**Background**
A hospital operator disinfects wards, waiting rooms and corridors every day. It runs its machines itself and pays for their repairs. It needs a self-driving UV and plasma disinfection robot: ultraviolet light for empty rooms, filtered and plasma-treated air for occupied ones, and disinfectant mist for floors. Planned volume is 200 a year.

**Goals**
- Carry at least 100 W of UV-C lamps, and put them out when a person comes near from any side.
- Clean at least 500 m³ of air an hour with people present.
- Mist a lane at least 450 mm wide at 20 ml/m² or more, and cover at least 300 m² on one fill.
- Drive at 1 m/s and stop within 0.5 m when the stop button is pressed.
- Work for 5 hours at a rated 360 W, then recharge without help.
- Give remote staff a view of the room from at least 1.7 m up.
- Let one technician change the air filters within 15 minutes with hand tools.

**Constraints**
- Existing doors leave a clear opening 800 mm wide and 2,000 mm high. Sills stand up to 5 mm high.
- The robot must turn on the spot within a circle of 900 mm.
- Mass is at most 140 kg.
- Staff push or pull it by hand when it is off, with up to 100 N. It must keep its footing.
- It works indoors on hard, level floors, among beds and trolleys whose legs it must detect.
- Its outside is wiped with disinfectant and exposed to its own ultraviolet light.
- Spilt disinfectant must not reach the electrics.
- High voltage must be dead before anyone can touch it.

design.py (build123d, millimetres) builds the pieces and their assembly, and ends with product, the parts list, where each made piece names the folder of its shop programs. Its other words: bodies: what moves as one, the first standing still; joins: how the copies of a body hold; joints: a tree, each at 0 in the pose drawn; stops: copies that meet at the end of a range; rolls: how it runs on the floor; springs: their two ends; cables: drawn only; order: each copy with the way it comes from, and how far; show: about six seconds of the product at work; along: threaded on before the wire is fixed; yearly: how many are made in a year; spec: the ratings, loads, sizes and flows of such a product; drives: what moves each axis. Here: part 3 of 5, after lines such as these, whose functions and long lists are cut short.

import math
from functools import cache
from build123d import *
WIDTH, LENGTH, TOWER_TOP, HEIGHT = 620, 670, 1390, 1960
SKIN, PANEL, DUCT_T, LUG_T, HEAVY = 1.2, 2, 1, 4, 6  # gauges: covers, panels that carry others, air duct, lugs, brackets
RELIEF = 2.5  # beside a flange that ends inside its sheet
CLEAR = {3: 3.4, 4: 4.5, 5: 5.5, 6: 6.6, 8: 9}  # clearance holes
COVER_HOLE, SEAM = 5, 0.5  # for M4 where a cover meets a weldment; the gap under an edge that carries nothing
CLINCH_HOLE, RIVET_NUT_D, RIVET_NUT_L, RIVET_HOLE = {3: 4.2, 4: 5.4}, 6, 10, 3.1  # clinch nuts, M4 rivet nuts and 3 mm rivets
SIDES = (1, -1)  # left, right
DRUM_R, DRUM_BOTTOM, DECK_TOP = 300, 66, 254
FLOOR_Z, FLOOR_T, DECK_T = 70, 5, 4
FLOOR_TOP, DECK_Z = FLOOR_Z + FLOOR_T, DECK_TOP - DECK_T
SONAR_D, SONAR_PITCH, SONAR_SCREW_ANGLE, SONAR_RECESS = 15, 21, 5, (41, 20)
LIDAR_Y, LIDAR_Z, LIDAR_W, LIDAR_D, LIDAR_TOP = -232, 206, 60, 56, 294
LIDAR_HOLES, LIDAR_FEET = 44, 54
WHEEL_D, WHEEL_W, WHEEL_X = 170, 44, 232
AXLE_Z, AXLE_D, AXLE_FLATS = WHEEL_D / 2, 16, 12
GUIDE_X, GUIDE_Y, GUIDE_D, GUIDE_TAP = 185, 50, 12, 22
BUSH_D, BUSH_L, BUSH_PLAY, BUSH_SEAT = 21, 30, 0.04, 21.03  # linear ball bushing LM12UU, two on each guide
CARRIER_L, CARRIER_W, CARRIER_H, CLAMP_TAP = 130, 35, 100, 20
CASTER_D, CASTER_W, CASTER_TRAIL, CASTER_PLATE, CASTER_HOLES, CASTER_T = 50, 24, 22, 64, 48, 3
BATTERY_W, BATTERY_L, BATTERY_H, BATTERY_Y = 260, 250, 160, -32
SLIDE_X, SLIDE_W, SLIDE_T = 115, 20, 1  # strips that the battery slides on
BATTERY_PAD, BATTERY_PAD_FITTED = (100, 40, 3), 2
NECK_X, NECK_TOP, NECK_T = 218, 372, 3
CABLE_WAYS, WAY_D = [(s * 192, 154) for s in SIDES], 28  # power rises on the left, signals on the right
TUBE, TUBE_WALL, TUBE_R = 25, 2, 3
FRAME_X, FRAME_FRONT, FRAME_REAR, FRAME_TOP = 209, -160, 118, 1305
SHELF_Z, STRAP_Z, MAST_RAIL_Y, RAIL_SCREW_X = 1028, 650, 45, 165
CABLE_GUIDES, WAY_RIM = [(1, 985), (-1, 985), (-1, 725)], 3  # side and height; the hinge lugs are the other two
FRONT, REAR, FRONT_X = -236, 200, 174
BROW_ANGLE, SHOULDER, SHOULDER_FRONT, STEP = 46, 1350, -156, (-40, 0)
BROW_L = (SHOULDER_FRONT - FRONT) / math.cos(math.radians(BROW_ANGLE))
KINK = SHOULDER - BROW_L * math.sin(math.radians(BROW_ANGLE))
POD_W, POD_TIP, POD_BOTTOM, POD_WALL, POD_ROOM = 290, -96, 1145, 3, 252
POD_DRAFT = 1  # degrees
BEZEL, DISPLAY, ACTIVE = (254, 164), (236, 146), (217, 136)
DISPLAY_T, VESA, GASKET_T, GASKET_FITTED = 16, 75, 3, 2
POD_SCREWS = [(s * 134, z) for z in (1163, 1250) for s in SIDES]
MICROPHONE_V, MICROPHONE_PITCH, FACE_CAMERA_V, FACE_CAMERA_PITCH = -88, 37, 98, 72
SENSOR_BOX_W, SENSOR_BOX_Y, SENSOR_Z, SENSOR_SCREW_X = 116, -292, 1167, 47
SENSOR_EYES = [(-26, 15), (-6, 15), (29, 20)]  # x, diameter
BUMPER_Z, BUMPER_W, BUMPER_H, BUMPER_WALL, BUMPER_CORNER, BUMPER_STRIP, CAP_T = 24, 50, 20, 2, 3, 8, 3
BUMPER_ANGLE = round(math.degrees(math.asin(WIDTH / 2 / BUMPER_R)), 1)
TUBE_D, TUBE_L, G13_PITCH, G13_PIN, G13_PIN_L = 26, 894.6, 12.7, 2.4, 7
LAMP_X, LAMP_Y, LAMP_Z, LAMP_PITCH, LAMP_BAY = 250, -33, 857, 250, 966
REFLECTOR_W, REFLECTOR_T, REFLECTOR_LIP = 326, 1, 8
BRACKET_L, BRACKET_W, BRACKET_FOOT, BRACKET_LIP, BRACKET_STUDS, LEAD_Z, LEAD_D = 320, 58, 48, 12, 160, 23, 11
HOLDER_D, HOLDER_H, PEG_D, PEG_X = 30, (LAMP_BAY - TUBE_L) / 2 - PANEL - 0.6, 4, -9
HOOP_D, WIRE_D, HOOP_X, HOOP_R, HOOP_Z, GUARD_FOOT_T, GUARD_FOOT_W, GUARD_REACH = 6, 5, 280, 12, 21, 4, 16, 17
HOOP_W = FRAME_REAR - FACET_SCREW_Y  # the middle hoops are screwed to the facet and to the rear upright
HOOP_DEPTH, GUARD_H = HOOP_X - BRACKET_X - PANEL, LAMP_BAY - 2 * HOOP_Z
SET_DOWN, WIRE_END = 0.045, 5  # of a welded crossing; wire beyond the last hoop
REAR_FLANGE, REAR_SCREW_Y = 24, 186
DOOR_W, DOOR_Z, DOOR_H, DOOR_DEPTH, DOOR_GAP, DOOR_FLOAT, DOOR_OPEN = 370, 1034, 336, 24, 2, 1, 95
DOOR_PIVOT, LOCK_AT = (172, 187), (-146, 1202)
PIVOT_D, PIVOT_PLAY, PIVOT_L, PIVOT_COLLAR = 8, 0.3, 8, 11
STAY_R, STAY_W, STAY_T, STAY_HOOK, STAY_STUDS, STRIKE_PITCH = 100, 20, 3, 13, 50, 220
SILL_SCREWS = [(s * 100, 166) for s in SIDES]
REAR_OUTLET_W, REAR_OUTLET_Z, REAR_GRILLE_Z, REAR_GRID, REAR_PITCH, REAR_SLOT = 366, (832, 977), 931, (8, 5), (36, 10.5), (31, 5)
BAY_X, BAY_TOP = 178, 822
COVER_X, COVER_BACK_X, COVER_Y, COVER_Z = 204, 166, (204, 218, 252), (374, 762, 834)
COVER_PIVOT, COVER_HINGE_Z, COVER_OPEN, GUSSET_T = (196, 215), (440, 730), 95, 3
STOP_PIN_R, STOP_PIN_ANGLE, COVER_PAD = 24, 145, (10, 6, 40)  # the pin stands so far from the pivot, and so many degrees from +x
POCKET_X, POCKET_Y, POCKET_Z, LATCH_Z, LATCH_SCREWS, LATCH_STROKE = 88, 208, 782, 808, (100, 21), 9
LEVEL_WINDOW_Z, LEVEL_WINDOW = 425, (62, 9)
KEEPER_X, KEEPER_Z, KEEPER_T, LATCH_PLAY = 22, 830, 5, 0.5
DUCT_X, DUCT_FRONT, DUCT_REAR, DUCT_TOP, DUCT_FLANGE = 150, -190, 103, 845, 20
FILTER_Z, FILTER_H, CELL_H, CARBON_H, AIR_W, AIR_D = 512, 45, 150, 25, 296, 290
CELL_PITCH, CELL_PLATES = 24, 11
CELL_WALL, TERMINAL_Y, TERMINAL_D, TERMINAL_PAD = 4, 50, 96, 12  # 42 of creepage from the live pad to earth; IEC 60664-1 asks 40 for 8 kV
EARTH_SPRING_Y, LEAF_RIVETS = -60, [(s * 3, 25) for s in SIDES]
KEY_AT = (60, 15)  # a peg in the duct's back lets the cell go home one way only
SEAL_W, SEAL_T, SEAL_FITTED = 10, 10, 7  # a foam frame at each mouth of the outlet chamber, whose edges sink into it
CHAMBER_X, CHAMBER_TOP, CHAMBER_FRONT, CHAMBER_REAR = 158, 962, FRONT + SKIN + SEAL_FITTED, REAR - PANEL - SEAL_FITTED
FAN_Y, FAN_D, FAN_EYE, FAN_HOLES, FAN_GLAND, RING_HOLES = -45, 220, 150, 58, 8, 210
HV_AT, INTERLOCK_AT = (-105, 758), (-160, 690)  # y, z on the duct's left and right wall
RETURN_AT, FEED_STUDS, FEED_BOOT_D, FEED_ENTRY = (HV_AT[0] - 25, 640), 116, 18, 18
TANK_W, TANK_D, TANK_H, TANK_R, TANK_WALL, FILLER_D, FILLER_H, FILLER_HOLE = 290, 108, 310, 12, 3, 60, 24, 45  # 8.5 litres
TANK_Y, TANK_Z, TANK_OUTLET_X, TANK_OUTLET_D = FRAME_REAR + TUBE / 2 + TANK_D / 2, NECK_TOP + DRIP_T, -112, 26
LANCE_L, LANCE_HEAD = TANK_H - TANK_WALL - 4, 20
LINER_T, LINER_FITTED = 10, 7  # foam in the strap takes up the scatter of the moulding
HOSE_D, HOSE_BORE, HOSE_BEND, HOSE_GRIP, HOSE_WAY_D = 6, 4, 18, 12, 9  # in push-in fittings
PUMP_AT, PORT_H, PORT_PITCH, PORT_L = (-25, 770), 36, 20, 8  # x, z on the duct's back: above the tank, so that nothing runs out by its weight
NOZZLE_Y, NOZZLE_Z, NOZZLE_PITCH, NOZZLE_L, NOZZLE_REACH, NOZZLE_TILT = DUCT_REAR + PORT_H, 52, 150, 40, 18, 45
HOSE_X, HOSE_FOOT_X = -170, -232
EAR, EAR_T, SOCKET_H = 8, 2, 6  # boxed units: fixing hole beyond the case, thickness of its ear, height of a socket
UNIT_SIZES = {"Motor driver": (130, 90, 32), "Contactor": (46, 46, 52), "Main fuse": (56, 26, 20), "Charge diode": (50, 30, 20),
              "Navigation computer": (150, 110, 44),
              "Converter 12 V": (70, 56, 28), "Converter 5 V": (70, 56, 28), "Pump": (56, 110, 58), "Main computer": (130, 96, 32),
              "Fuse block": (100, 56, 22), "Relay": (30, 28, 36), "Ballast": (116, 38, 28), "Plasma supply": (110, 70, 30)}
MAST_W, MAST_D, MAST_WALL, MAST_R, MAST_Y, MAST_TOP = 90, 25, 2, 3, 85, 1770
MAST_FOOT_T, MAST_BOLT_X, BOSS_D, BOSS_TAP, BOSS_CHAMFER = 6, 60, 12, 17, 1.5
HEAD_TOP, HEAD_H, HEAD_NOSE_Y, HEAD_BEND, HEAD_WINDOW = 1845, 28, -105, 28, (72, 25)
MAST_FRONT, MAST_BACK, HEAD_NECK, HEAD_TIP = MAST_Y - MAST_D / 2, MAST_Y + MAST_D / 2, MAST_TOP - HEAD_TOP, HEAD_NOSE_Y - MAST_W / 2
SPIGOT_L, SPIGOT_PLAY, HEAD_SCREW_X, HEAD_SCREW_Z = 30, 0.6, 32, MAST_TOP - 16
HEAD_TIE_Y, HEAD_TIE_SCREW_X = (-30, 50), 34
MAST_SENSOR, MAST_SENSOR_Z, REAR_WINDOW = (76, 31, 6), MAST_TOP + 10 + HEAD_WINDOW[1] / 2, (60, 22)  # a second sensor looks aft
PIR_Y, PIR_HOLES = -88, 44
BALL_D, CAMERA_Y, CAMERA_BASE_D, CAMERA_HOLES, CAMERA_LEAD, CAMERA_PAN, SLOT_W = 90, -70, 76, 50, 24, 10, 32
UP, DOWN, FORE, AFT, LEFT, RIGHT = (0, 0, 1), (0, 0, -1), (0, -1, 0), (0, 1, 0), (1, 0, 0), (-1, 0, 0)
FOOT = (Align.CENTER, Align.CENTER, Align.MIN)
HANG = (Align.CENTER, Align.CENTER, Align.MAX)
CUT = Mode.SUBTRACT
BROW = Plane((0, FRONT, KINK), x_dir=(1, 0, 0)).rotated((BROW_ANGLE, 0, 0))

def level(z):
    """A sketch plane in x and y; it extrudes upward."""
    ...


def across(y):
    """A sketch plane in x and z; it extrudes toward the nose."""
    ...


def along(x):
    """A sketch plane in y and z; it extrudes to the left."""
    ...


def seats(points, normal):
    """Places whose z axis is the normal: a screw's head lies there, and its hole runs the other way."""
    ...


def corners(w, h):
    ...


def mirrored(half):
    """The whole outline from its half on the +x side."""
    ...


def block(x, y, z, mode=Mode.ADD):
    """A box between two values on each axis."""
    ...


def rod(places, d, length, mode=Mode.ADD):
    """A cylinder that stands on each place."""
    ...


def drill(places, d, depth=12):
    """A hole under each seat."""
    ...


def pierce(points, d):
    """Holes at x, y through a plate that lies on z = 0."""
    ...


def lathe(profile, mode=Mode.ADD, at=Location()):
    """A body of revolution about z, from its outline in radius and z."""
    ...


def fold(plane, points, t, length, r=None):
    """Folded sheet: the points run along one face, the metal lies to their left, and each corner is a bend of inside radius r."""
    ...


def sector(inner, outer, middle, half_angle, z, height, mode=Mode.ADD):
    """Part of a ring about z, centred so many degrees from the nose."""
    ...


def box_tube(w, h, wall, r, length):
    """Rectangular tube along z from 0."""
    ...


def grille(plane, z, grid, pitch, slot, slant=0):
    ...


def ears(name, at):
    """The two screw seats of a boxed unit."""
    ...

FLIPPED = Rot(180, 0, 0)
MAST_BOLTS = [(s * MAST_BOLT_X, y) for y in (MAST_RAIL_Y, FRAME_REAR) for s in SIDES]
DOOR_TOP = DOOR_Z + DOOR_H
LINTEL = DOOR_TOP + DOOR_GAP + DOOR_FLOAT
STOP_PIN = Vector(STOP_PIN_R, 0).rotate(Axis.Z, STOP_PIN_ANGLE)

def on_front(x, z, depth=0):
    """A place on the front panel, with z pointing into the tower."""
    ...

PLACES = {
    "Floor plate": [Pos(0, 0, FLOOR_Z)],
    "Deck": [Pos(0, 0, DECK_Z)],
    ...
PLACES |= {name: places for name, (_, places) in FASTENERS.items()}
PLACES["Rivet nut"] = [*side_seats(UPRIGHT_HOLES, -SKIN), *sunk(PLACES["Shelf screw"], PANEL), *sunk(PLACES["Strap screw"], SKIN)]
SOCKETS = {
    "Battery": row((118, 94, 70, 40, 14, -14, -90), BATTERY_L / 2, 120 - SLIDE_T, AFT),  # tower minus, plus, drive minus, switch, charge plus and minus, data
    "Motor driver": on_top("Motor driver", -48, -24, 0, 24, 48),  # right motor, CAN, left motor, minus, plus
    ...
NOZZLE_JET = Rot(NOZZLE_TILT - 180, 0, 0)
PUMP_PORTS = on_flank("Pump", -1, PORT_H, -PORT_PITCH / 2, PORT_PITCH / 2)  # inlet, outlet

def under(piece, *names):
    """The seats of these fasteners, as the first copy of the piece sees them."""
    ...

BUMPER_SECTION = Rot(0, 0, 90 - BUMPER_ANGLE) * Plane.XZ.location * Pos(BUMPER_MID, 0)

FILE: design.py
def make_rear_panel():
    x, sill, lintel = DOOR_W / 2 + DOOR_GAP, DOOR_Z - DOOR_GAP, LINTEL
    flange, bend = x - RELIEF, 2 * PANEL + 1
    with BuildPart() as panel:
        fold(level(NECK_TOP), [(FRAME_X, REAR - REAR_FLANGE), (FRAME_X, REAR), (-FRAME_X, REAR), (-FRAME_X, REAR - REAR_FLANGE)], PANEL,
             TOWER_TOP - PANEL - NECK_TOP)
        block((-x, x), (0, REAR), (sill - bend, lintel + bend), CUT)
        fold(along(-flange), [(REAR, sill - 10), (REAR, sill), (SILL_SCREWS[0][1] - 8, sill)], PANEL, 2 * flange)
        for s in SIDES:  # room for the cables in the corners
            block((s * (SILL_SCREWS[0][0] + 20), s * x), (0, REAR - DOOR_DEPTH), (sill - PANEL, sill), CUT)
        fold(along(-flange), [(REAR - DOOR_DEPTH, lintel), (REAR, lintel), (REAR, lintel + 10)], PANEL, 2 * flange)
        with BuildSketch(across(REAR)):
            with Locations((0, NECK_TOP)):
                RectangleRounded(2 * BAY_X, 2 * (BAY_TOP - NECK_TOP), 6)
            with Locations((0, REAR_GRILLE_Z - 8)):
                RectangleRounded(2 * CHAMBER_X - 20, 70, 6)
            with Locations(*[(BAY_X, z + 2) for z in COVER_HINGE_Z]):  # for the hinges, with room to lift the cover off
                RectangleRounded(2 * (COVER_PIVOT[0] - BAY_X), 28, 3)
        extrude(amount=PANEL, mode=CUT)
        drill(PLACES["Rear nut"], CLINCH_HOLE[4])
        drill(PLACES["Outlet nut"], CLINCH_HOLE[3])
        drill(PLACES["Keeper nut"], 4)
        drill(PLACES["Handle screw"], CLEAR[5])
        drill(PLACES["Sill screw"] + PLACES["Pivot screw"], CLEAR[4], 4)
    return panel.part


def make_door():
    x, edge, corner = DOOR_W / 2, REAR - DOOR_DEPTH, 2 * SKIN + 0.3
    with BuildPart() as door:
        fold(level(DOOR_Z + corner), [(x, edge), (x, REAR), (-x, REAR), (-x, edge)], SKIN, DOOR_H - 2 * corner)
        fold(along(corner - x), [(edge, DOOR_Z), (REAR, DOOR_Z), (REAR, DOOR_TOP), (edge, DOOR_TOP)], SKIN, DOOR_W - 2 * corner)
        rod([(*DOOR_PIVOT, DOOR_Z)], PIVOT_D, DOOR_H, CUT)
        drill(PLACES["Stay nut"], 4)
        with BuildSketch(across(REAR)):  # cam lock hole, 19 with flats 16 apart
            with Locations(LOCK_AT):
                Circle(19.2 / 2)
                Rectangle(16.2, 20, mode=Mode.INTERSECT)
        extrude(amount=SKIN, mode=CUT)
    return door.part


def make_door_stay():
    """As it lies with the door open, about the pivot: its hook has met the edge of the lintel."""
    edge = REAR - DOOR_DEPTH - DOOR_PIVOT[1]
    with BuildPart() as stay:
        fold(along(-STAY_R - STAY_W / 2), [(0, STAY_T), (edge, STAY_T), (edge, STAY_T + STAY_HOOK)], STAY_T, STAY_W)
        sector(STAY_R - STAY_W / 2, STAY_R + STAY_W / 2, 270 - DOOR_OPEN / 2, DOOR_OPEN / 2, 0, STAY_T)
        with BuildSketch():
            with Locations(Rot(0, 0, -DOOR_OPEN) * Pos(-STAY_R, 0)):
                SlotCenterToCenter(STAY_STUDS, 18)
        extrude(amount=STAY_T)
        drill(under("Door stay", "Stay nut"), CLEAR[4])
    return stay.part


def make_door_strike():
    """Welded inside the jamb; the door's flange shuts against it."""
    jamb, panel = -2 * DOOR_GAP, DOOR_DEPTH - PANEL
    with BuildPart() as strike:
        with BuildSketch():
            Polygon((jamb - 12, panel), (jamb - 12, -8), (10, -8), (10, 0), (jamb, 0), (jamb, panel), align=None)
        extrude(amount=LUG_T)
    return strike.part


def make_lock_keeper():
    """Stands inside the jamb; the lock's cam rides up its ramp and draws the door onto its strikes."""
    depth = DOOR_DEPTH + 0.5 - PANEL
    with BuildPart() as keeper:
        with BuildSketch():
            Polygon(*mirrored([(20, 0), (20, 3 - depth), (8, -depth)]), align=None)
        extrude(amount=LUG_T)
    return keeper.part


def make_pivot_bush():
    r, collar = (PIVOT_D - PIVOT_PLAY) / 2, PIVOT_COLLAR / 2
    with BuildPart() as bush:
        lathe([(2, 0), (collar, 0), (collar, DOOR_GAP), (r, DOOR_GAP), (r, PIVOT_L - 0.5), (r - 0.5, PIVOT_L), (2, PIVOT_L)])
    return bush.part


def make_rear_outlet():
    with BuildPart() as panel:
        with BuildSketch(across(REAR + SKIN)):
            with Locations((0, sum(REAR_OUTLET_Z) / 2)):
                RectangleRounded(REAR_OUTLET_W, REAR_OUTLET_Z[1] - REAR_OUTLET_Z[0], 3)
        extrude(amount=SKIN)
        grille(across(REAR), REAR_GRILLE_Z, REAR_GRID, REAR_PITCH, REAR_SLOT)
        drill(PLACES["Outlet screw"], CLEAR[3])
    return panel.part


def cover_z(y):
    """Height of the tank cover's sloping top."""
    return COVER_Z[1] + (COVER_Z[2] - COVER_Z[1]) * (COVER_Y[2] - y) / (COVER_Y[2] - COVER_Y[0])


def make_tank_cover():
    (edge, corner, back), (bottom, eaves, ridge) = COVER_Y, COVER_Z
    slope = Plane((0, back, eaves), x_dir=(-1, 0, 0), z_dir=(0, ridge - eaves, back - edge))
    rise, stretch = math.hypot(back - edge, ridge - eaves), math.hypot(back - edge, ridge - eaves) / (back - edge)
    flat, gap = COVER_BACK_X - 2.5, 3.5  # the top's bend ends short of the corners; its edges lie over the walls
    with BuildPart() as cover:
        fold(level(bottom), mirrored([(COVER_X, edge), (COVER_X, corner), (COVER_BACK_X, back)]), SKIN, ridge - bottom)
        for s in SIDES:
            way = Vector(s * (COVER_X - COVER_BACK_X), corner - back)
            with BuildSketch(Plane((s * COVER_BACK_X, back, 0), x_dir=way, z_dir=way.cross(Vector(UP)))):
                Polygon((-200, eaves - gap), (2, eaves - gap), (way.length - 2, cover_z(corner + 1.5) - gap), (way.length + 0.5, cover_z(corner + 1.5) - gap),
                        (way.length + 0.5, ridge), (-200, ridge), align=None)
            extrude(amount=5, both=True, mode=CUT)
            with BuildSketch(along(s * COVER_X)):
                Polygon((corner + 2, cover_z(corner + 1.5) - gap), (corner - 3, cover_z(corner + 1.5) - gap), (corner - 3, cover_z(corner - 3) - gap),
                        (edge, ridge - gap), (edge, ridge), (corner + 2, ridge), align=None)
            extrude(amount=2, both=True, mode=CUT)
        block((-COVER_BACK_X - 1, COVER_BACK_X + 1), (back - 4, back), (eaves - gap, ridge), CUT)
        fold(along(-flat), [(back, eaves - 10), (back, eaves), (back - 6, cover_z(back - 6))], SKIN, 2 * flat)
        with BuildSketch(slope):
            notch = (POCKET_Z - eaves) * rise / (ridge - eaves)
            Polygon(*mirrored([(POCKET_X, notch), (POCKET_X, rise - 2), (COVER_X, rise - 2), (COVER_X, (back - corner) * stretch), (COVER_BACK_X + 1, 2.5),
                               (flat, 2.5)]), align=None)
        extrude(amount=-SKIN)
        with BuildSketch(across(back)):
            with Locations((0, LEVEL_WINDOW_Z)):
                SlotOverall(*LEVEL_WINDOW, rotation=90)
        extrude(amount=SKIN, mode=CUT)
    return cover.part


def make_latch_pocket():
    """The recess in the tank cover's top, with the latch in its back wall."""
    x, face, floor = POCKET_X, POCKET_Y - SKIN, POCKET_Z + SKIN
    mouth = COVER_Y[2] - (floor - COVER_Z[1]) * (COVER_Y[2] - COVER_Y[0]) / (COVER_Z[2] - COVER_Z[1])
    top, corner = cover_z(face), 2 * SKIN + 0.3
    with BuildPart() as pocket:
        fold(level(POCKET_Z + corner), [(-x, mouth), (-x, face), (x, face), (x, mouth)], SKIN, top - POCKET_Z - corner)
        with BuildSketch(along(0)):
            Polygon((mouth, POCKET_Z + corner + 2), (face + 4, top), (mouth, top), align=None)
        extrude(amount=x, both=True, mode=CUT)
        fold(along(corner - x), [(face, POCKET_Z + 10), (face, POCKET_Z), (mouth, POCKET_Z)], SKIN, 2 * (x - corner))
        with BuildSketch(across(POCKET_Y)):
            with Locations((0, LATCH_Z)):
                RectangleRounded(81, 35, 3.5)
        extrude(amount=SKIN, mode=CUT)
        drill(PLACES["Latch screw"], CLEAR[3])
    return pocket.part


def make_hinge_lug():
    """Reaches from the rear upright round the harness, and carries pivot and stop pin. Cranked, so that the cover's edge swings in behind it."""
    way, root, r = Vector(CABLE_WAYS[0]) - Vector(COVER_PIVOT), FRAME_REAR + TUBE / 2 - COVER_PIVOT[1], PIVOT_COLLAR / 2
    with BuildPart() as lug:
        with BuildSketch():
            Polygon((-12, root), (10, root), (10, way.Y), (4, way.Y + 14), (-15, -22), (-15, -4), (0, -4), (3, 4), STOP_PIN + Vector(3, 4), (-31, 8),
                    (-31, -30), (-26, way.Y), align=None)
            with Locations((0, 0), STOP_PIN):
                Circle(r)
                Circle(CLEAR[4] / 2, mode=CUT)
            with Locations(way):
                Circle(WAY_D / 2 + WAY_RIM)
                Circle(WAY_D / 2, mode=CUT)
        extrude(amount=HEAVY)
    return lug.part


def make_hinge_gusset():
    """Welded in the cover's corner. The end of its slot meets the stop pin when the cover is open."""
    side = Vector(COVER_X - COVER_PIVOT[0] - SKIN, 0)
    way = Vector(COVER_BACK_X - COVER_X, COVER_Y[2] - COVER_Y[1]).normalized()
    knee = side + Vector(0, COVER_Y[1] - COVER_PIVOT[1] - SKIN * math.tan(math.radians(way.get_angle(Vector(0, 1))) / 2))
    tip, play = knee + way * 42, math.degrees(PIVOT_PLAY / 2 / STOP_PIN_R)
    with BuildPart() as gusset:
        sector(0, STOP_PIN_R + 9, 90 + STOP_PIN_ANGLE + COVER_OPEN / 2 + 11, COVER_OPEN / 2 + 11, 0, GUSSET_T)
        with BuildSketch():
            Polygon(side + Vector(0, -9), knee - Vector(0, 1), knee + way, tip, tip + Vector(0, -14), Vector(-8, -9), align=None)
        extrude(amount=GUSSET_T)
        with BuildSketch():
            Circle(PIVOT_D / 2)
            SlotArc(Edge.make_circle(STOP_PIN_R, start_angle=STOP_PIN_ANGLE - 2, end_angle=STOP_PIN_ANGLE + COVER_OPEN - play), PIVOT_D)
        extrude(amount=GUSSET_T, mode=CUT)
    return gusset.part


def make_latch_keeper():
    """The hook passes through the notch above its tongue when the cover is hung on its pins."""
    hook = LATCH_Z - KEEPER_Z
    with BuildPart() as keeper:
        with BuildSketch():
            Polygon((-17, 6), (-17, -8), (-7, -8), (-7, hook + 3), (-17, hook + 3), (-17, hook - 7), (5, hook - 7), (17, hook + 7), (17, 6), align=None)
            fillet(vertices(), 2)
        extrude(amount=KEEPER_T)
        drill(under("Latch keeper", "Keeper nut"), CLEAR[4])
    return keeper.part


# Lamps

def make_reflector():
    y = REFLECTOR_W / 2
    with BuildPart() as reflector:
        fold(level(-LAMP_BAY / 2), [(REFLECTOR_LIP, y), (0, y), (0, -y), (REFLECTOR_LIP, -y)], REFLECTOR_T, LAMP_BAY)
        drill(under("Reflector", "Side screw", "Facet screw", "Guard screw", "Bracket nut"), COVER_HOLE)
        rod(under("Reflector", "Lamp grommet"), LEAD_D, 6, CUT)
    return reflector.part


def make_lamp_bracket():
    with BuildPart() as bracket:
        fold(across(BRACKET_L / 2), [(0, BRACKET_FOOT), (0, 0), (BRACKET_W, 0), (BRACKET_W, BRACKET_LIP)], PANEL, BRACKET_L)
        fillet(bracket.edges().filter_by(Axis.X).filter_by_position(Axis.Z, BRACKET_LIP, BRACKET_FOOT), 4)
        drill(under("Lamp bracket", "Bracket nut", "Guard nut"), 4)
        drill([at * Pos(PEG_X, 0, 0) for at in under("Lamp bracket", "Lamp holder")], PEG_D + 0.3)
        drill(under("Lamp bracket", "Holder screw"), CLEAR[4])
        drill([Pos(0, 0, LEAD_Z) * Rot(0, -90, 0)], LEAD_D)
    return bracket.part


def make_guard_foot():
    with BuildPart() as foot:
        with BuildSketch():
            with Locations((-GUARD_REACH / 2, 0)):
                RectangleRounded(GUARD_REACH + GUARD_FOOT_W, GUARD_FOOT_W, 3)
        extrude(amount=GUARD_FOOT_T)
        pierce([(0, 0)], HOOP_D + 0.1)
        pierce([(-GUARD_REACH, 0)], COVER_HOLE)
    return foot.part


def make_guard_hoop():
    y = HOOP_W / 2
    with BuildPart() as hoop:
        with BuildLine():
            FilletPolyline((0, -y), (HOOP_DEPTH, -y), (HOOP_DEPTH, y), (0, y), radius=HOOP_R)
        with BuildSketch(along(0)):
            with Locations((-y, 0)):
                Circle(HOOP_D / 2)
        sweep()
    return hoop.part


def make_guard_wire():
    with BuildPart() as wire:
        Cylinder(WIRE_D / 2, GUARD_H + 2 * WIRE_END)
        chamfer(wire.edges().filter_by(GeomType.CIRCLE), 0.5)
    return wire.part


# Screen pod, mast and head

def on_brow(v, height):
    """y and z of a point so far up the brow, and so far above it."""
    point = BROW.from_local_coords((0, v, height))
    return Vector(point.Y, point.Z)


def pod_body(wall):
    """The wedge with its sensor box, running on into the tower: the outside, or the room that lies so far within it."""
    tip, top, heel = on_brow(POD_TIP, POD_WALL), on_brow(BROW_L + 10, POD_WALL), Vector(FRONT, POD_BOTTOM)
    half, lean = POD_W / 2 - wall, math.tan(math.radians(POD_DRAFT))
    with BuildPart() as body:
        with BuildSketch(along(0)):
            Polygon(tip, heel * 2 - tip, top, align=None)
            offset(amount=-wall, kind=Kind.INTERSECTION)
        extrude(amount=POD_W, both=True)
        with BuildSketch():
            Polygon(*mirrored([(half - 100 * lean, FRONT - 100), (half + 100 * lean, FRONT + 100)]), align=None)
        extrude(amount=TOWER_TOP, mode=Mode.INTERSECT)
        fillet(body.edges().filter_by(lambda edge: edge.center().Z < tip.Y - 20 and abs(edge.center().X) > 1 and edge.center().Y < FRONT + 20), 5 - wall)
        with BuildSketch(across(FRONT + 1)):
            with Locations((0, SENSOR_Z + 3)):
                RectangleRounded(SENSOR_BOX_W - 2 * wall, 43 - 2 * wall, 5 - wall)
        extrude(amount=FRONT + 1 - SENSOR_BOX_Y - wall, taper=POD_DRAFT)
    return body.part


def before_tower(margin):
    """The room in front of the front panel and its brow, so far round the pod. The pod's mould parts on its rear faces."""
    top, low, high = on_brow(BROW_L, POD_WALL), POD_BOTTOM - margin, SHOULDER + margin
    with BuildPart() as room:
        with BuildSketch(along(0)):
            Polygon((-DRUM_R - margin, low), (FRONT, low), (FRONT, KINK), (SHOULDER_FRONT, SHOULDER), top, (top.X, high), (-DRUM_R - margin, high), align=None)
        extrude(amount=POD_W / 2 + margin, both=True)
    return room.part


def moulded_pod():
    outside, inside, limit = pod_body(0), pod_body(POD_WALL), before_tower(20)
    with BuildPart() as room:
        add(inside)
        for x, z in POD_SCREWS:  # bosses for the inserts, each tied to its side wall by a rib
            lathe([(2.35, 1), (5.1, 1), (5.4, -29), (2.05, -29)], CUT, on_front(x, z))
            with BuildSketch(across(FRONT + 1)):
                with Locations((x + math.copysign(7.5, x), z)):
                    Rectangle(8, 1.6)
            extrude(amount=30, taper=-0.5, mode=CUT)
    w, h = DISPLAY[0] + 1, DISPLAY[1] + 1
    with BuildPart() as pod:
        add(outside)
        add(limit, mode=Mode.INTERSECT)
        add(room.part, mode=CUT)
        with BuildSketch(BROW.offset(POD_WALL)):
            Rectangle(w, h)
        with BuildSketch(BROW):  # the opening's upper edge lies along the mould's pull, under the bezel
            with Locations((0, 1.7)):
                Rectangle(w + 0.4, h + 3.4)
        loft(mode=CUT)
        for x, d in SENSOR_EYES[::2]:
            drill([sensor_eye(x)], d + 0.5, POD_WALL + 1)
        drill(PLACES["Sensor screw"], CLEAR[3], POD_WALL + 1)
    return pod.part


def sensor_eye(x):
    return PLACES["Presence sensor"][0] * Pos(x, 0, POD_WALL)


POD_DRILLED = [  # seat, diameter and depth; the last one takes the sprue away
    *[(at, 5, 9) for at in PLACES["Pod insert"]],
    *[(BROW.location * Pos(MICROPHONE_PITCH * (k - 1.5), MICROPHONE_V, POD_WALL), 3.5, POD_WALL) for k in range(4)],
    *[(BROW.location * Pos(s * FACE_CAMERA_PITCH / 2, FACE_CAMERA_V, POD_WALL), 9, POD_WALL) for s in SIDES],
    (sensor_eye(SENSOR_EYES[1][0]), SENSOR_EYES[1][1] + 0.5, POD_WALL),
]


def make_screen_pod():
    moulding = moulded_pod()
    with BuildPart() as pod:
        add(moulding)
        for at, d, depth in POD_DRILLED:
            drill([at], d, depth + 0.5)
    return pod.part


def make_display_clamp():
    """Its legs bear inside the pod, and its screws draw the display's bezel down on its gasket."""
    x, leg = POD_ROOM / 2 - 4, DISPLAY_T - POD_WALL - GASKET_FITTED + PANEL
    with BuildPart() as clamp:
        fold(across(VESA / 2 + 10), [(-x, leg), (-x, 0), (x, 0), (x, leg)], PANEL, VESA + 20)
        with BuildSketch():
            RectangleRounded(50, 44, 6)
        extrude(amount=PANEL, mode=CUT)
        pierce(corners(VESA, VESA), CLEAR[4])  # VESA 75
    return clamp.part


def make_mast_foot():
    with BuildPart() as foot:
        with BuildSketch():
            with Locations((0, (MAST_RAIL_Y + FRAME_REAR) / 2)):
                RectangleRounded(2 * MAST_BOLT_X + TUBE, FRAME_REAR - MAST_RAIL_Y + TUBE, 6)
            with Locations((0, MAST_Y)):
                SlotOverall(50, 14, mode=CUT)
        extrude(amount=MAST_FOOT_T)
        pierce(MAST_BOLTS, CLEAR[6])
    return foot.part


def make_mast():
    with BuildPart() as mast:
        box_tube(MAST_W, MAST_D, MAST_WALL, MAST_R, MAST_TOP - FRAME_TOP - MAST_FOOT_T)
        drill(under("Mast", "Head screw"), COVER_HOLE, MAST_WALL + 1)
    return mast.part


def head_outline(inset, back):
    """The head from above: a round nose and straight sides."""
    with BuildSketch() as outline:
        with Locations((0, HEAD_NOSE_Y)):
            Circle(MAST_W / 2 - inset)
            Rectangle(MAST_W - 2 * inset, back - HEAD_NOSE_Y, align=(Align.CENTER, Align.MIN))
    return outline.sketch


# The head is an elbow that plugs into the mast and reaches forward under the camera; z = 0 is its top.

def head_window(y, size):
    """An opening for a mast sensor, in a wall of the head's neck."""
    with BuildSketch(across(y)) as window:
        with Locations((0, MAST_SENSOR_Z - HEAD_TOP)):
            RectangleRounded(*size, 5)
    extrude(window.sketch, 2 * PANEL, both=True, mode=CUT)


def make_head_top():
    with BuildPart() as top:
        fold(along(-MAST_W / 2), [(MAST_BACK, HEAD_NECK), (MAST_BACK, 0), (HEAD_TIP - 1, 0)], PANEL, MAST_W, HEAD_BEND - PANEL)
        extrude(head_outline(0, MAST_BACK + 1), HEAD_NECK, mode=Mode.INTERSECT)
        drill(under("Head top", "Camera screw"), CLEAR[3])
        drill([Pos(0, CAMERA_Y + CAMERA_LEAD, 0)], 12)
        head_window(MAST_BACK, REAR_WINDOW)
    return top.part


def make_head_skirt():
    front, back = MAST_FRONT + PANEL, MAST_BACK - PANEL
    with BuildPart() as skirt:
        extrude(head_outline(0, MAST_BACK), HEAD_NECK)
        extrude(head_outline(SKIN, MAST_BACK), HEAD_NECK, mode=CUT)
        with BuildSketch(along(0)):
            Polygon((HEAD_TIP - 1, -HEAD_H), (front, -HEAD_H), (front, HEAD_NECK), (back, HEAD_NECK), (back, -PANEL), (HEAD_TIP - 1, -PANEL), align=None)
            fillet(vertices().group_by(Axis.X)[1].sort_by(Axis.Y)[-1], 2 * PANEL)
            fillet(vertices().group_by(Axis.X)[-1].sort_by(Axis.Y)[-1], HEAD_BEND - PANEL)
        extrude(amount=MAST_W, both=True, mode=Mode.INTERSECT)
    return skirt.part


def make_head_spigot():
    x, front, back, end = MAST_W / 2 - MAST_WALL - SPIGOT_PLAY, MAST_FRONT + MAST_WALL + SPIGOT_PLAY, MAST_BACK - MAST_WALL, HEAD_NECK - SPIGOT_L
    with BuildPart() as spigot:
        fold(level(end), [(x, front), (x, back), (-x, back), (-x, front)], PANEL, SPIGOT_L + 40)
        with BuildSketch(along(0)):  # lead-in
            Polygon((front, end), (front + 3, end), (front, end + 8), align=None)
        extrude(amount=x, both=True, mode=CUT)
        drill(under("Head spigot", "Spigot nut"), CLINCH_HOLE[4])
        head_window(back, REAR_WINDOW)
    return spigot.part


def make_head_tie():
    with BuildPart() as tie:
        Box(MAST_W - 2 * SKIN, 12, LUG_T, align=FOOT)
        pierce([(s * HEAD_TIE_SCREW_X, 0) for s in SIDES], 3)
    return tie.part


def make_head_plate():
    with BuildPart() as plate:
        fold(along(-MAST_W / 2), [(MAST_FRONT + PANEL, HEAD_NECK + 0.5), (MAST_FRONT + PANEL, -HEAD_H), (HEAD_TIP - 1, -HEAD_H)], PANEL, MAST_W)
        extrude(head_outline(0, MAST_BACK), HEAD_NECK, mode=Mode.INTERSECT)
        head_window(MAST_FRONT, HEAD_WINDOW)
        drill(under("Head plate", "Head plate screw", "Head sensor screw"), CLEAR[3])
        drill([Pos(0, PIR_Y, -HEAD_H)], 12)
    return plate.part


# Bought units, to their catalogue sizes

def sockets(name, size=11):
    with Locations(*[at * Pos(0, 0, SOCKET_H) for at in SOCKETS[name]]):
        Box(size, size, SOCKET_H + 2, align=HANG)
        with Locations((1, 0)):
            Box(size, size / 4, SOCKET_H, align=HANG)


def make_hub_stator():
    """Axle with flats, stator and encoder of the hub motor; z points out of the robot."""
    end = GUIDE_X - CARRIER_W / 2 - WHEEL_X - 2
    with BuildPart() as stator:
        lathe([(0, end), (AXLE_D / 2 - 1, end), (AXLE_D / 2, end + 1), (AXLE_D / 2, -12), (20, -12), (20, -3), (38, -3), (38, -14), (56, -14), (56, 14),
               (38, 14), (38, 3), (14, 3), (14, 12), (AXLE_D / 2, 12), (AXLE_D / 2, 20), (0, 20)])
        for s in SIDES:
            block((s * AXLE_FLATS / 2, s * AXLE_D), (-AXLE_D, AXLE_D), (end, end + CARRIER_W + 2.5), CUT)
        with BuildSketch(level(-14)):
            with PolarLocations(50, 27):
                Rectangle(14, 3)
        extrude(amount=28, mode=CUT)
        drill([Pos(0, 0, end) * FLIPPED], 8, 20)
    return stator.part


def make_hub_rotor():
    w = WHEEL_W / 2 + 2
    with BuildPart() as rotor:
        lathe([(AXLE_D / 2 + 0.05, -w), (58, -w), (66, 2 - w), (66, w - 2), (58, w), (0, w), (0, 21), (AXLE_D / 2 + 0.05, 21), (AXLE_D / 2 + 0.05, 12.1),
               (18, 12.1), (20, 20),
               (56.6, 20), (56.6, -20), (20, -20), (18, -12.1), (AXLE_D / 2 + 0.05, -12.1)])
    return rotor.part


def make_tyre():
    with BuildPart() as tyre:
        Cylinder(WHEEL_D / 2, WHEEL_W)
        fillet(tyre.edges().filter_by(GeomType.CIRCLE), 8)
        Cylinder(66, WHEEL_W, mode=CUT)
    return tyre.part


def make_guide_bush():
    with BuildPart() as bush:
        rod([(0, 0, 0)], BUSH_D, BUSH_L)
        chamfer(bush.edges().filter_by(GeomType.CIRCLE), 0.5)
        for z in (3.5, BUSH_L - 4.8):
            lathe([(BUSH_D / 2 - 0.5, z), (BUSH_D, z), (BUSH_D, z + 1.3), (BUSH_D / 2 - 0.5, z + 1.3)], CUT)
        rod([(0, 0, 0)], GUIDE_D + BUSH_PLAY, BUSH_L, CUT)
    return bush.part

def make_caster_plate():
    with BuildPart() as plate:
        with BuildSketch():
            RectangleRounded(CASTER_PLATE, CASTER_PLATE, 6)
        extrude(amount=-CASTER_T)
        lathe([(0, -CASTER_T), (21, -CASTER_T), (21, -9), (5, -9), (5, -12.2), (8, -12.2), (8, -14), (0, -14)])
        drill([Pos(x, y, 0) for x, y in corners(CASTER_HOLES, CASTER_HOLES)], CLEAR[5])
    return plate.part


def make_caster_fork():
    x, axle = CASTER_W / 2 + 1, CASTER_D / 2 - FLOOR_Z
    with BuildPart() as fork:
        with BuildSketch(along(0)):
            Polygon((-16, -9), (18, -9), (CASTER_TRAIL + 9, axle), (CASTER_TRAIL - 8, axle - 4), align=None)
            with Locations((CASTER_TRAIL, axle)):
                Circle(10)
        extrude(amount=x + 3, both=True)
        block((-x, x), (-30, 40), (-FLOOR_Z, -12), CUT)
        rod([(0, 0, -12)], 42, 3)
        drill([Location()], 10.1, 13)
        rod([Pos(-x - 5, CASTER_TRAIL, axle) * Rot(0, 90, 0)], 8, 2 * x + 10)
    return fork.part


def make_caster_wheel():
    with BuildPart() as wheel:
        Cylinder(CASTER_D / 2, CASTER_W)
        fillet(wheel.edges().filter_by(GeomType.CIRCLE), 3)
        Cylinder(8, CASTER_W + 1.6)
        Cylinder(4.05, CASTER_W + 2, mode=CUT)
    return wheel.part


def make_battery():
    with BuildPart() as battery:
        Box(BATTERY_W, BATTERY_L, BATTERY_H, align=FOOT)
        fillet(battery.edges(), 5)
        with BuildSketch(level(BATTERY_H / 2 - 10)):  # the handle that it is drawn out by
            with Locations((0, -BATTERY_L / 2)):
                RectangleRounded(130, 80, 14)
                RectangleRounded(110, 60, 6, mode=CUT)
        extrude(amount=20)
        sockets("Battery")
    return battery.part


def make_battery_slide():
    with BuildPart() as strip:
        Box(SLIDE_W, BATTERY_L - 10, SLIDE_T, align=FOOT)
    return strip.part


def unit_case(name, height=None, hole=CLEAR[4]):
    """The case and the two fixing ears of a boxed unit."""
    length, width, h = UNIT_SIZES[name]
    with BuildSketch() as case:
        RectangleRounded(length, width, 3)
    extrude(case.sketch, height or h)
    Box(length + 4 * EAR - 2, min(width - 8, 30), EAR_T, align=FOOT)
    drill(ears(name, Location()), hole)
    return length, width, h


def finned_unit(name):
    with BuildPart() as unit:
        length, width, h = unit_case(name)
        with Locations((0, 0, h)), GridLocations(0, 8, 1, int(width / 8) - 1):
            Box(length, 5, 6, align=HANG, mode=CUT)
        sockets(name)
    return unit.part


def make_contactor():
    with BuildPart() as contactor:
        length, width, h = unit_case("Contactor", 10)
        rod([(0, 0, 10)], width - 2, h - 10)
        sockets("Contactor")
    return contactor.part


def make_main_fuse():
    with BuildPart() as fuse:
        length, width, h = unit_case("Main fuse")
        block((-9, 9), (-7, 7), (h, h + 4))
        sockets("Main fuse")
    return fuse.part


def make_charge_diode():
    with BuildPart() as diode:
        unit_case("Charge diode")
        sockets("Charge diode")
    return diode.part


def make_battery_pad():
    with BuildPart() as pad:
        Box(*BATTERY_PAD, align=HANG)
    return pad.part


def make_bumper_strip():
    with BuildPart() as strip:
        with BuildSketch(BUMPER_SECTION * Pos(BUMPER_W / 2, 0)):
            Rectangle(BUMPER_STRIP, BUMPER_H - 2, align=(Align.MIN, Align.CENTER))
            fillet(vertices().group_by(Axis.X)[-1], 4)
        revolve(axis=Axis.Z, revolution_arc=2 * BUMPER_ANGLE)
        rod(under("Bumper strip", "Strip screw"), 7, BUMPER_STRIP, CUT)
        drill(under("Bumper strip", "Strip screw"), CLEAR[3])
    return strip.part


def make_bumper_cap():
    with BuildPart() as cap:
        with BuildSketch():
            RectangleRounded(BUMPER_W, BUMPER_H, BUMPER_CORNER)
        extrude(amount=CAP_T)
        with BuildSketch():  # its ribs stand 0.3 proud of the bore
            RectangleRounded(BUMPER_W - 2 * BUMPER_WALL + 0.6, BUMPER_H - 2 * BUMPER_WALL + 0.6, BUMPER_CORNER - 1)
        extrude(amount=-10)
    return cap.part


def make_rivet_nut():
    with BuildPart() as nut:
        lathe([(2.2, 0), (RIVET_NUT_D / 2, 0), (RIVET_NUT_D / 2, -RIVET_NUT_L), (2, -RIVET_NUT_L), (2, -4), (2.2, -4)])
    return nut.part


def push_in(places):
    """The bore of a push-in fitting under each mouth; its collet grips the tube."""
    drill(places, HOSE_D - 0.2, HOSE_GRIP)


def hose_end(mouth):
    return (mouth * Pos(0, 0, -HOSE_GRIP)).position


def hose(*points):
    with BuildPart() as piece:
        with BuildLine() as way:
            FilletPolyline(*points, radius=HOSE_BEND)
        with BuildSketch(Plane(points[0], z_dir=way.line % 0)):
            Circle(HOSE_D / 2)
            Circle(HOSE_BORE / 2, mode=CUT)
        sweep()
    return piece.part


def make_suction_hose():
    lance, pump = hose_end(PLACES["Suction lance"][0] * Pos(0, 0, LANCE_HEAD)), hose_end(PLACES["Pump"][0] * PUMP_PORTS[0] * Pos(0, 0, PORT_L))
    return hose(lance, (lance.X, lance.Y, pump.Z), (lance.X, pump.Y, pump.Z), pump)


def make_pressure_hose():
    """In one length from above the drip tray to below the floor plate."""
    pump, nozzle = hose_end(PLACES["Pump"][0] * PUMP_PORTS[1] * Pos(0, 0, PORT_L)), HOSE_GRIP - NOZZLE_PITCH - NOZZLE_L / 2
    way = [(HOSE_X, pump.Z), (HOSE_X, DECK_Z - 15), (HOSE_FOOT_X, FLOOR_TOP + 75), (HOSE_FOOT_X, NOZZLE_Z), (nozzle, NOZZLE_Z)]
    return hose(pump, *[(x, NOZZLE_Y, z) for x, z in way])


def make_nozzle_link():
    length = NOZZLE_PITCH - NOZZLE_L + 2 * HOSE_GRIP
    with BuildPart() as link:
        Cylinder(HOSE_D / 2, length)
        Cylinder(HOSE_BORE / 2, length, mode=CUT)
    return link.part


def make_nozzle_plug():
    r = HOSE_D / 2 - 0.08
    with BuildPart() as plug:
        lathe([(0, -HOSE_GRIP), (r, -HOSE_GRIP), (r, 0), (4, 0), (4, 8), (0, 8)])
    return plug.part


def make_pump():
    with BuildPart() as pump:
        length, width, h = unit_case("Pump", 8, CLEAR[3])
        rod([Pos(0, width / 2, 30) * Rot(90, 0, 0)], 46, 70)
        block((-24, 24), (-width / 2, -12), (8, h))
        rod(PUMP_PORTS, 12, PORT_L)
        push_in([at * Pos(0, 0, PORT_L) for at in PUMP_PORTS])
        drill(PUMP_PORTS, HOSE_BORE, 20)
        block((-PORT_PITCH / 2 - 4, PORT_PITCH / 2 + 4), (15 - width / 2, 25 - width / 2), (PORT_H - 4, PORT_H + 4), CUT)  # its chamber
        sockets("Pump")
    return pump.part


def make_fuse_block():
    with BuildPart() as fuses:
        length, width, h = unit_case("Fuse block")
        with Locations((0, 0, h)), GridLocations(16, 0, 6, 1):
            Box(5, 19, 12, align=FOOT)
        sockets("Fuse block")
    return fuses.part


def make_relay():
    with BuildPart() as relay:
        unit_case("Relay")
        sockets("Relay", 9)
    return relay.part


def make_ballast():
    with BuildPart() as ballast:
        unit_case("Ballast")
        sockets("Ballast")
    return ballast.part


def make_plasma_supply():
    with BuildPart() as supply:
        unit_case("Plasma supply", hole=CLEAR[3])
        sockets("Plasma supply")
    return supply.part


def make_feed_through():
    """An insulating disc in the duct's wall, with its lead potted in. Its sprung pin meets the cell's terminal as the cell slides home."""
    r, boot, cell = TERMINAL_D / 2, FEED_BOOT_D / 2, AIR_W / 2 - DUCT_X
    with BuildPart() as disc:
        lathe([(0, cell), (1.5, cell), (3, -DUCT_T), (r, -DUCT_T), (r, 0), (r + 4, 0), (r + 4, EAR_T), (boot + 3, EAR_T), (boot, EAR_T + 3),
               (boot, FEED_ENTRY + 8), (0, FEED_ENTRY + 8)])
        with BuildSketch():
            SlotCenterToCenter(FEED_STUDS, 14, rotation=90)
        extrude(amount=EAR_T)
        pierce([(0, s * FEED_STUDS / 2) for s in SIDES], CLEAR[3])
    return disc.part


def make_return_lug():
    with BuildPart() as lug:
        rod([(0, 0, 0)], 8, EAR_T)
        block((-2, 2), (0, 8), (0, 1))
        rod([Pos(0, 7, 2.5) * Rot(-90, 0, 0)], 5, 9)
        pierce([(0, 0)], CLEAR[3])
    return lug.part


def make_lid_switch():
    """With its plunger pressed in by the lid, 4 of its 6 mm."""
    reach = DUCT_FRONT - INTERLOCK_AT[0]
    with BuildPart() as switch:
        Box(56, 14, EAR_T, align=FOOT)
        block((-14, 14), (-20, 14), (0, 18))
        rod([Pos(0, 0, 10) * Rot(90, 0, 0)], 5, -reach)
        pierce([(s * 22, 0) for s in SIDES], CLEAR[3])
        sockets("Lid switch", 8)
    return switch.part


def make_floor_nozzle():
    """A tee that hangs under the floor plate; its jet points down and aft."""
    ends, top = [Rot(0, s * 90, 0) * Pos(0, 0, NOZZLE_L / 2) for s in SIDES], FLOOR_Z - NOZZLE_Z
    with BuildPart() as nozzle:
        Cylinder(6.5, NOZZLE_L, rotation=(0, 90, 0))
        block((-7, 7), (-6, 6), (0, top))
        rod([NOZZLE_JET], 9, NOZZLE_REACH)
        push_in(ends)
        drill(ends[:1], HOSE_BORE, NOZZLE_L)
        rod([NOZZLE_JET], 2, NOZZLE_REACH, CUT)
        drill([Pos(0, 0, top)], 4, 9)
    return nozzle.part


def make_lidar():
    body = DECK_Z - LIDAR_Z - 2
    with BuildPart() as lidar:
        with BuildSketch():
            RectangleRounded(LIDAR_W, LIDAR_W, 5)
        extrude(amount=body)
        r, top = LIDAR_D / 2, LIDAR_TOP - LIDAR_Z
        lathe([(0, body), (r, body), (r, top - 30), (r - 3, top - 28), (r - 1, top - 7), (r, top - 6), (r, top - 2), (r - 2, top), (0, top)])
        sockets("Lidar")
        drill([Pos(x, y, 0) * FLIPPED for x, y in corners(LIDAR_HOLES, LIDAR_HOLES)], 3, 8)
    return lidar.part


SONAR_BOSSES = [Pos(0, 0, -DRUM_R) * Rot(0, k * SONAR_SCREW_ANGLE, 0) * Pos(0, 0, DRUM_R - SKIN - 0.01) for k in SIDES]


def make_sonar():
    with BuildPart() as sonar:
        block((-32, 32), (-12, 12), (-22, -5))
        with BuildSketch(level(-5)):
            SlotOverall(*(size - 1 for size in SONAR_RECESS))
        extrude(amount=3)
        rod([(s * SONAR_PITCH / 2, 0, -5) for s in SIDES], SONAR_D, 5.5)
        drill([Pos(s * SONAR_PITCH / 2, 0, 0.5) for s in SIDES], SONAR_D - 4, 1)
        rod([at * Pos(0, 0, -5) for at in SONAR_BOSSES], 7, 5)
        drill(SONAR_BOSSES, 3, 8)
        sockets("Sonar", 8)
    return sonar.part


def panel_nut(d, across_flats, height):
    with BuildPart() as nut:
        with BuildSketch():
            RegularPolygon(across_flats / 2, 6, major_radius=False)
            Circle(d / 2, mode=CUT)
        extrude(amount=height)
    return nut.part


def make_power_button():
    with BuildPart() as button:
        lathe([(0, -34), (4, -34), (4, -24), (9, -24), (9, -16), (11, -16), (11, 0), (12.5, 0), (12.5, 1), (11, 2.5), (8.5, 2.5), (8.5, 1.5), (8, 1.5),
               (8, 3), (0, 3)])
        sockets("Power button", 7)
    return button.part


def make_charge_socket():
    """With its dust cap on."""
    with BuildPart() as socket:
        lathe([(0, -28), (4, -28), (4, -16), (11, -16), (11, 0), (14, 0), (14, 2), (12.5, 2), (12.5, 7), (11, 8.5), (0, 8.5)])
        sockets("Charge socket", 7)
    return socket.part


def make_stop_button():
    with BuildPart() as button:
        lathe([(0, -42), (10, -42), (10, -14), (11, -14), (11, 0), (13, 0), (13, 5), (10, 5), (10, 9), (16, 13), (16, 17), (12, 20), (0, 21)])
        sockets("Stop button")
    return button.part


def make_antenna():
    with BuildPart() as antenna:
        lathe([(0, -10), (3, -10), (3, 0), (5, 0), (5, 3), (3.5, 4), (3.5, 15), (5, 17), (5, 28), (3, 32), (0, 32)])
    return antenna.part


def grommet(hole, grip, lip=2):
    r = hole / 2
    with BuildPart() as ring:
        lathe([(r - 1.5, -lip), (r + lip, -lip), (r + lip, 0), (r, 0), (r, grip), (r + lip, grip), (r + lip, grip + lip), (r - 1.5, grip + lip)])
    return ring.part


def make_filter():
    with BuildPart() as panel:
        Box(AIR_W, AIR_D, FILTER_H, align=FOOT)
        with BuildSketch(across(AIR_D / 2 - 12)):  # pleats
            with Locations((0, 0), (10, FILTER_H)), GridLocations(20, 0, 13, 1):
                Polygon((-8, 0), (0, -FILTER_H + 8), (8, 0), (0, FILTER_H - 8), align=None)
        extrude(amount=AIR_D - 24, mode=CUT)
    return panel.part


def make_air_seal():
    with BuildPart() as strip:
        with BuildSketch():
            Rectangle(2 * CHAMBER_X - DUCT_T + SEAL_W, CHAMBER_TOP - DUCT_TOP + SEAL_W)
            offset(amount=-SEAL_W, mode=CUT)
        extrude(amount=SEAL_T)
    return strip.part


def make_cover_pad():
    with BuildPart() as pad:
        Box(*COVER_PAD)
    return pad.part


def make_carbon_filter():
    with BuildPart() as panel:
        with BuildSketch():
            Rectangle(AIR_W, AIR_D)
            with GridLocations(38, 38, 7, 7):
                Rectangle(35, 35, mode=CUT)
        extrude(amount=CARBON_H)
    return panel.part


def make_plasma_cell():
    """Earthed case and collector plates."""
    with BuildPart() as cell:
        with BuildSketch():
            Rectangle(AIR_W, AIR_D)
            Rectangle(AIR_W - 2 * CELL_WALL, AIR_D - 3, mode=CUT)
        extrude(amount=CELL_H)
        with Locations((0, 0, CELL_H / 2)), GridLocations(CELL_PITCH, 0, CELL_PLATES, 1):
            Box(1, AIR_D - 1, CELL_H - 60)
        drill(under("Plasma cell", "Cell post"), 10, CELL_WALL)
        drill(under("Plasma cell", "Cell terminal"), TERMINAL_D, CELL_WALL)
        drill([at * Pos(x, y, 0) for at in under("Plasma cell", "Earth spring") for x, y in LEAF_RIVETS], 3, CELL_WALL)
        drill(seats([(KEY_AT[0], AIR_D / 2, KEY_AT[1])], AFT), 9, 2)
    return cell.part


ELECTRODE_X = CELL_PITCH * (CELL_PLATES - 1) / 2  # the half width of its rails


def make_cell_post():
    """An insulator whose three sheds give 47 of creepage."""
    foot, length = -CELL_WALL, AIR_W / 2 - ELECTRODE_X
    with BuildPart() as post:
        lathe([(0, 0), (5, 0), (5, foot), (7, foot), (7, -length), (0, -length)])
        rod([(0, 0, foot - 6 * k - 6) for k in range(3)], 22, 2)
    return post.part


def make_cell_terminal():
    """An insulating disc in the cell's side, round the live pad."""
    with BuildPart() as disc:
        Cylinder(TERMINAL_D / 2, CELL_WALL, align=HANG)
        Cylinder(TERMINAL_PAD / 2, CELL_WALL, align=HANG, mode=CUT)
    return disc.part


def make_earth_spring():
    """A bowed leaf, riveted to each side of the cell."""
    t, bow = 0.3, DUCT_X - DUCT_T - AIR_W / 2 + 0.3
    underside = [(-30, 0), (-20, 0), (-3, bow - t), (3, bow - t), (20, 0), (30, 0)]
    with BuildPart() as leaf:
        with BuildSketch(along(-6)):
            Polygon(*underside, *[(y, z + t) for y, z in reversed(underside)], align=None)
        extrude(amount=12)
        for x, y in LEAF_RIVETS:
            lathe([(0, 0), (1.5, 0), (1.5, -CELL_WALL), (2.5, -CELL_WALL), (2.5, -CELL_WALL - 0.8), (0, -CELL_WALL - 0.8)], at=Pos(x, y, 0))
    return leaf.part


def make_plasma_electrode():
    """Discharge wires between the plates, strung on rails, and the lead from the terminal's pad, which keeps their distance from the metal."""
    rows, top, pad = (-90, 0, 90), CELL_H - 15, under("Plasma electrode", "Cell terminal")[0]
    lead = (ELECTRODE_X + AIR_W / 2 - CELL_WALL) / 2
    with BuildPart() as electrode:
        for z in (15, top):
            with Locations(*[(0, y, z) for y in rows]):
                Box(2 * ELECTRODE_X, 5, 4)
            for s in SIDES:
                block((s * (ELECTRODE_X - 5), s * ELECTRODE_X), (-100, 100), (z - 2, z + 2))
        with Locations(*[(0, y, CELL_H / 2) for y in rows]), GridLocations(CELL_PITCH, 0, CELL_PLATES - 1, 1):
            Box(0.5, 0.5, CELL_H - 30)
        rod([pad * FLIPPED], TERMINAL_PAD, CELL_WALL)
        with BuildLine() as way:
            FilletPolyline(pad.position, (lead, TERMINAL_Y, CELL_H / 2), (lead, TERMINAL_Y, top), (ELECTRODE_X - 2, TERMINAL_Y, top), radius=6)
        with BuildSketch(Plane(pad.position, z_dir=way.line % 0)):
            Circle(1)
        sweep()
    return electrode.part


def make_inlet_ring():
    r = FAN_EYE / 2
    with BuildPart() as ring:
        lathe([(RING_HOLES / 2 + 8, 0), (r + 14, 0), (r + 4, 4), (r, 12), (r, 21), (r + 1, 21), (r + 1, 12), (r + 4.6, 4.8), (r + 14, DUCT_T),
               (RING_HOLES / 2 + 8, DUCT_T)])
        drill(under("Inlet ring", "Ring screw"), CLEAR[4])
    return ring.part


def make_fan_motor():
    with BuildPart() as motor:
        lathe([(0, FAN_GLAND), (6, FAN_GLAND), (6, 0), (36, 0), (36, -26), (38, -26), (38, -56), (6, -56), (6, -62), (0, -62)])
        drill([at for at in PolarLocations(FAN_HOLES / 2, 4, 45).local_locations], 4, 9)
    return motor.part


def make_fan_impeller():
    r, eye = FAN_D / 2, FAN_EYE / 2 + 4
    with BuildPart() as impeller:
        lathe([(0, -62), (6.05, -62), (6.05, -57), (38.6, -57), (38.6, -24), (r, -24), (r, -26), (45, -26), (45, -65), (0, -65)])
        lathe([(r, -84), (eye + 8, -88), (eye, -94), (eye, -99), (eye + 2, -99), (eye + 2, -95), (eye + 9, -90), (r, -86)])
        with BuildSketch(level(-25)):
            with PolarLocations(r - 14, 7):
                Rectangle(44, 2, rotation=62)
        extrude(amount=-61)
    return impeller.part


def make_tank_cap():
    r = FILLER_HOLE / 2
    with BuildPart() as cap:
        lathe([(1, -10), (r - 1.5, -10), (r + 1.2, -5), (r + 0.3, -4), (r + 0.3, 0), (r + 6, 0), (r + 6, 8), (1, 8)])
    return cap.part


def make_suction_lance():
    """Hangs in a grommet in the tank's top. At its foot are a strainer and a float switch."""
    plug, foot = TANK_OUTLET_D / 2 - 1.2, -LANCE_L
    with BuildPart() as lance:
        lathe([(0, LANCE_HEAD), (6, LANCE_HEAD), (6, 6), (15, 6), (15, 2), (plug, 2), (plug, -8), (4, -16), (4, foot + 44), (11, foot + 42), (11, foot + 24),
               (4, foot + 22), (4, foot + 16), (9, foot + 14), (9, foot), (0, foot)])
        push_in([Pos(0, 0, LANCE_HEAD)])
        rod([(0, 0, foot)], HOSE_BORE, LANCE_L + LANCE_HEAD, CUT)
    return lance.part


def make_strap_liner():
    x, y = TANK_W / 2 + LINER_FITTED, TANK_D / 2 + LINER_FITTED
    with BuildPart() as liner:
        with BuildSketch(level(-TUBE / 2)):
            RectangleRounded(2 * x, 2 * y, SKIN)
            Rectangle(2 * (x - LINER_T), 2 * (y - LINER_T), mode=CUT)
            with Locations((0, -y)):
                Rectangle(2 * x, y, mode=CUT)
        extrude(amount=TUBE)
    return liner.part


def make_lamp_holder():
    """G13 holder: the pins slide in through the slot and a quarter turn locks them."""
    with BuildPart() as holder:
        rod([(0, 0, 0)], HOLDER_D, HOLDER_H)
        drill([Pos(0, 0, HOLDER_H)], G13_PITCH + G13_PIN + 0.02, G13_PIN_L + 1)
        block((0, HOLDER_D), (-1.6, 1.6), (HOLDER_H - G13_PIN_L - 1, HOLDER_H), CUT)
        drill([FLIPPED], 4, 10)
        rod([Pos(PEG_X, 0, 0) * FLIPPED], PEG_D, PANEL)  # keeps it from turning with the tube
    return holder.part


def make_uv_tube():
    with BuildPart() as tube:
        Cylinder(TUBE_D / 2, TUBE_L)
        chamfer(tube.edges().filter_by(GeomType.CIRCLE), 1.5)
        rod([end * Pos(0, k * G13_PITCH / 2, TUBE_L / 2) for end in (Location(), FLIPPED) for k in SIDES], G13_PIN, G13_PIN_L)
    return tube.part


def make_display():
    with BuildPart() as display:
        with BuildSketch():
            RectangleRounded(*BEZEL, 3)
        extrude(amount=2)
        Box(*DISPLAY, DISPLAY_T, align=HANG)
        Box(ACTIVE[0] + 2.4, ACTIVE[1] + 2.4, 2, align=FOOT, mode=CUT)
        sockets("Display", 14)
        drill([Pos(x, y, -DISPLAY_T) * FLIPPED for x, y in corners(VESA, VESA)], 4, 8)
    return display.part


def make_display_gasket():
    with BuildPart() as gasket:
        with BuildSketch():
            RectangleRounded(BEZEL[0] - 2, BEZEL[1] - 2, 2)
            Rectangle(DISPLAY[0] + 2, DISPLAY[1] + 2, mode=CUT)
        extrude(amount=-GASKET_T)
    return gasket.part


def make_display_panel():
    with BuildPart() as panel:
        Box(*ACTIVE, 2, align=FOOT)
    return panel.part


def make_microphone_array():
    with BuildPart() as array:
        block((-2 * MICROPHONE_PITCH, 2 * MICROPHONE_PITCH), (MICROPHONE_V - 3.5, MICROPHONE_V + 10), (-4, 0))
        sockets("Microphone array", 6)
    return array.part
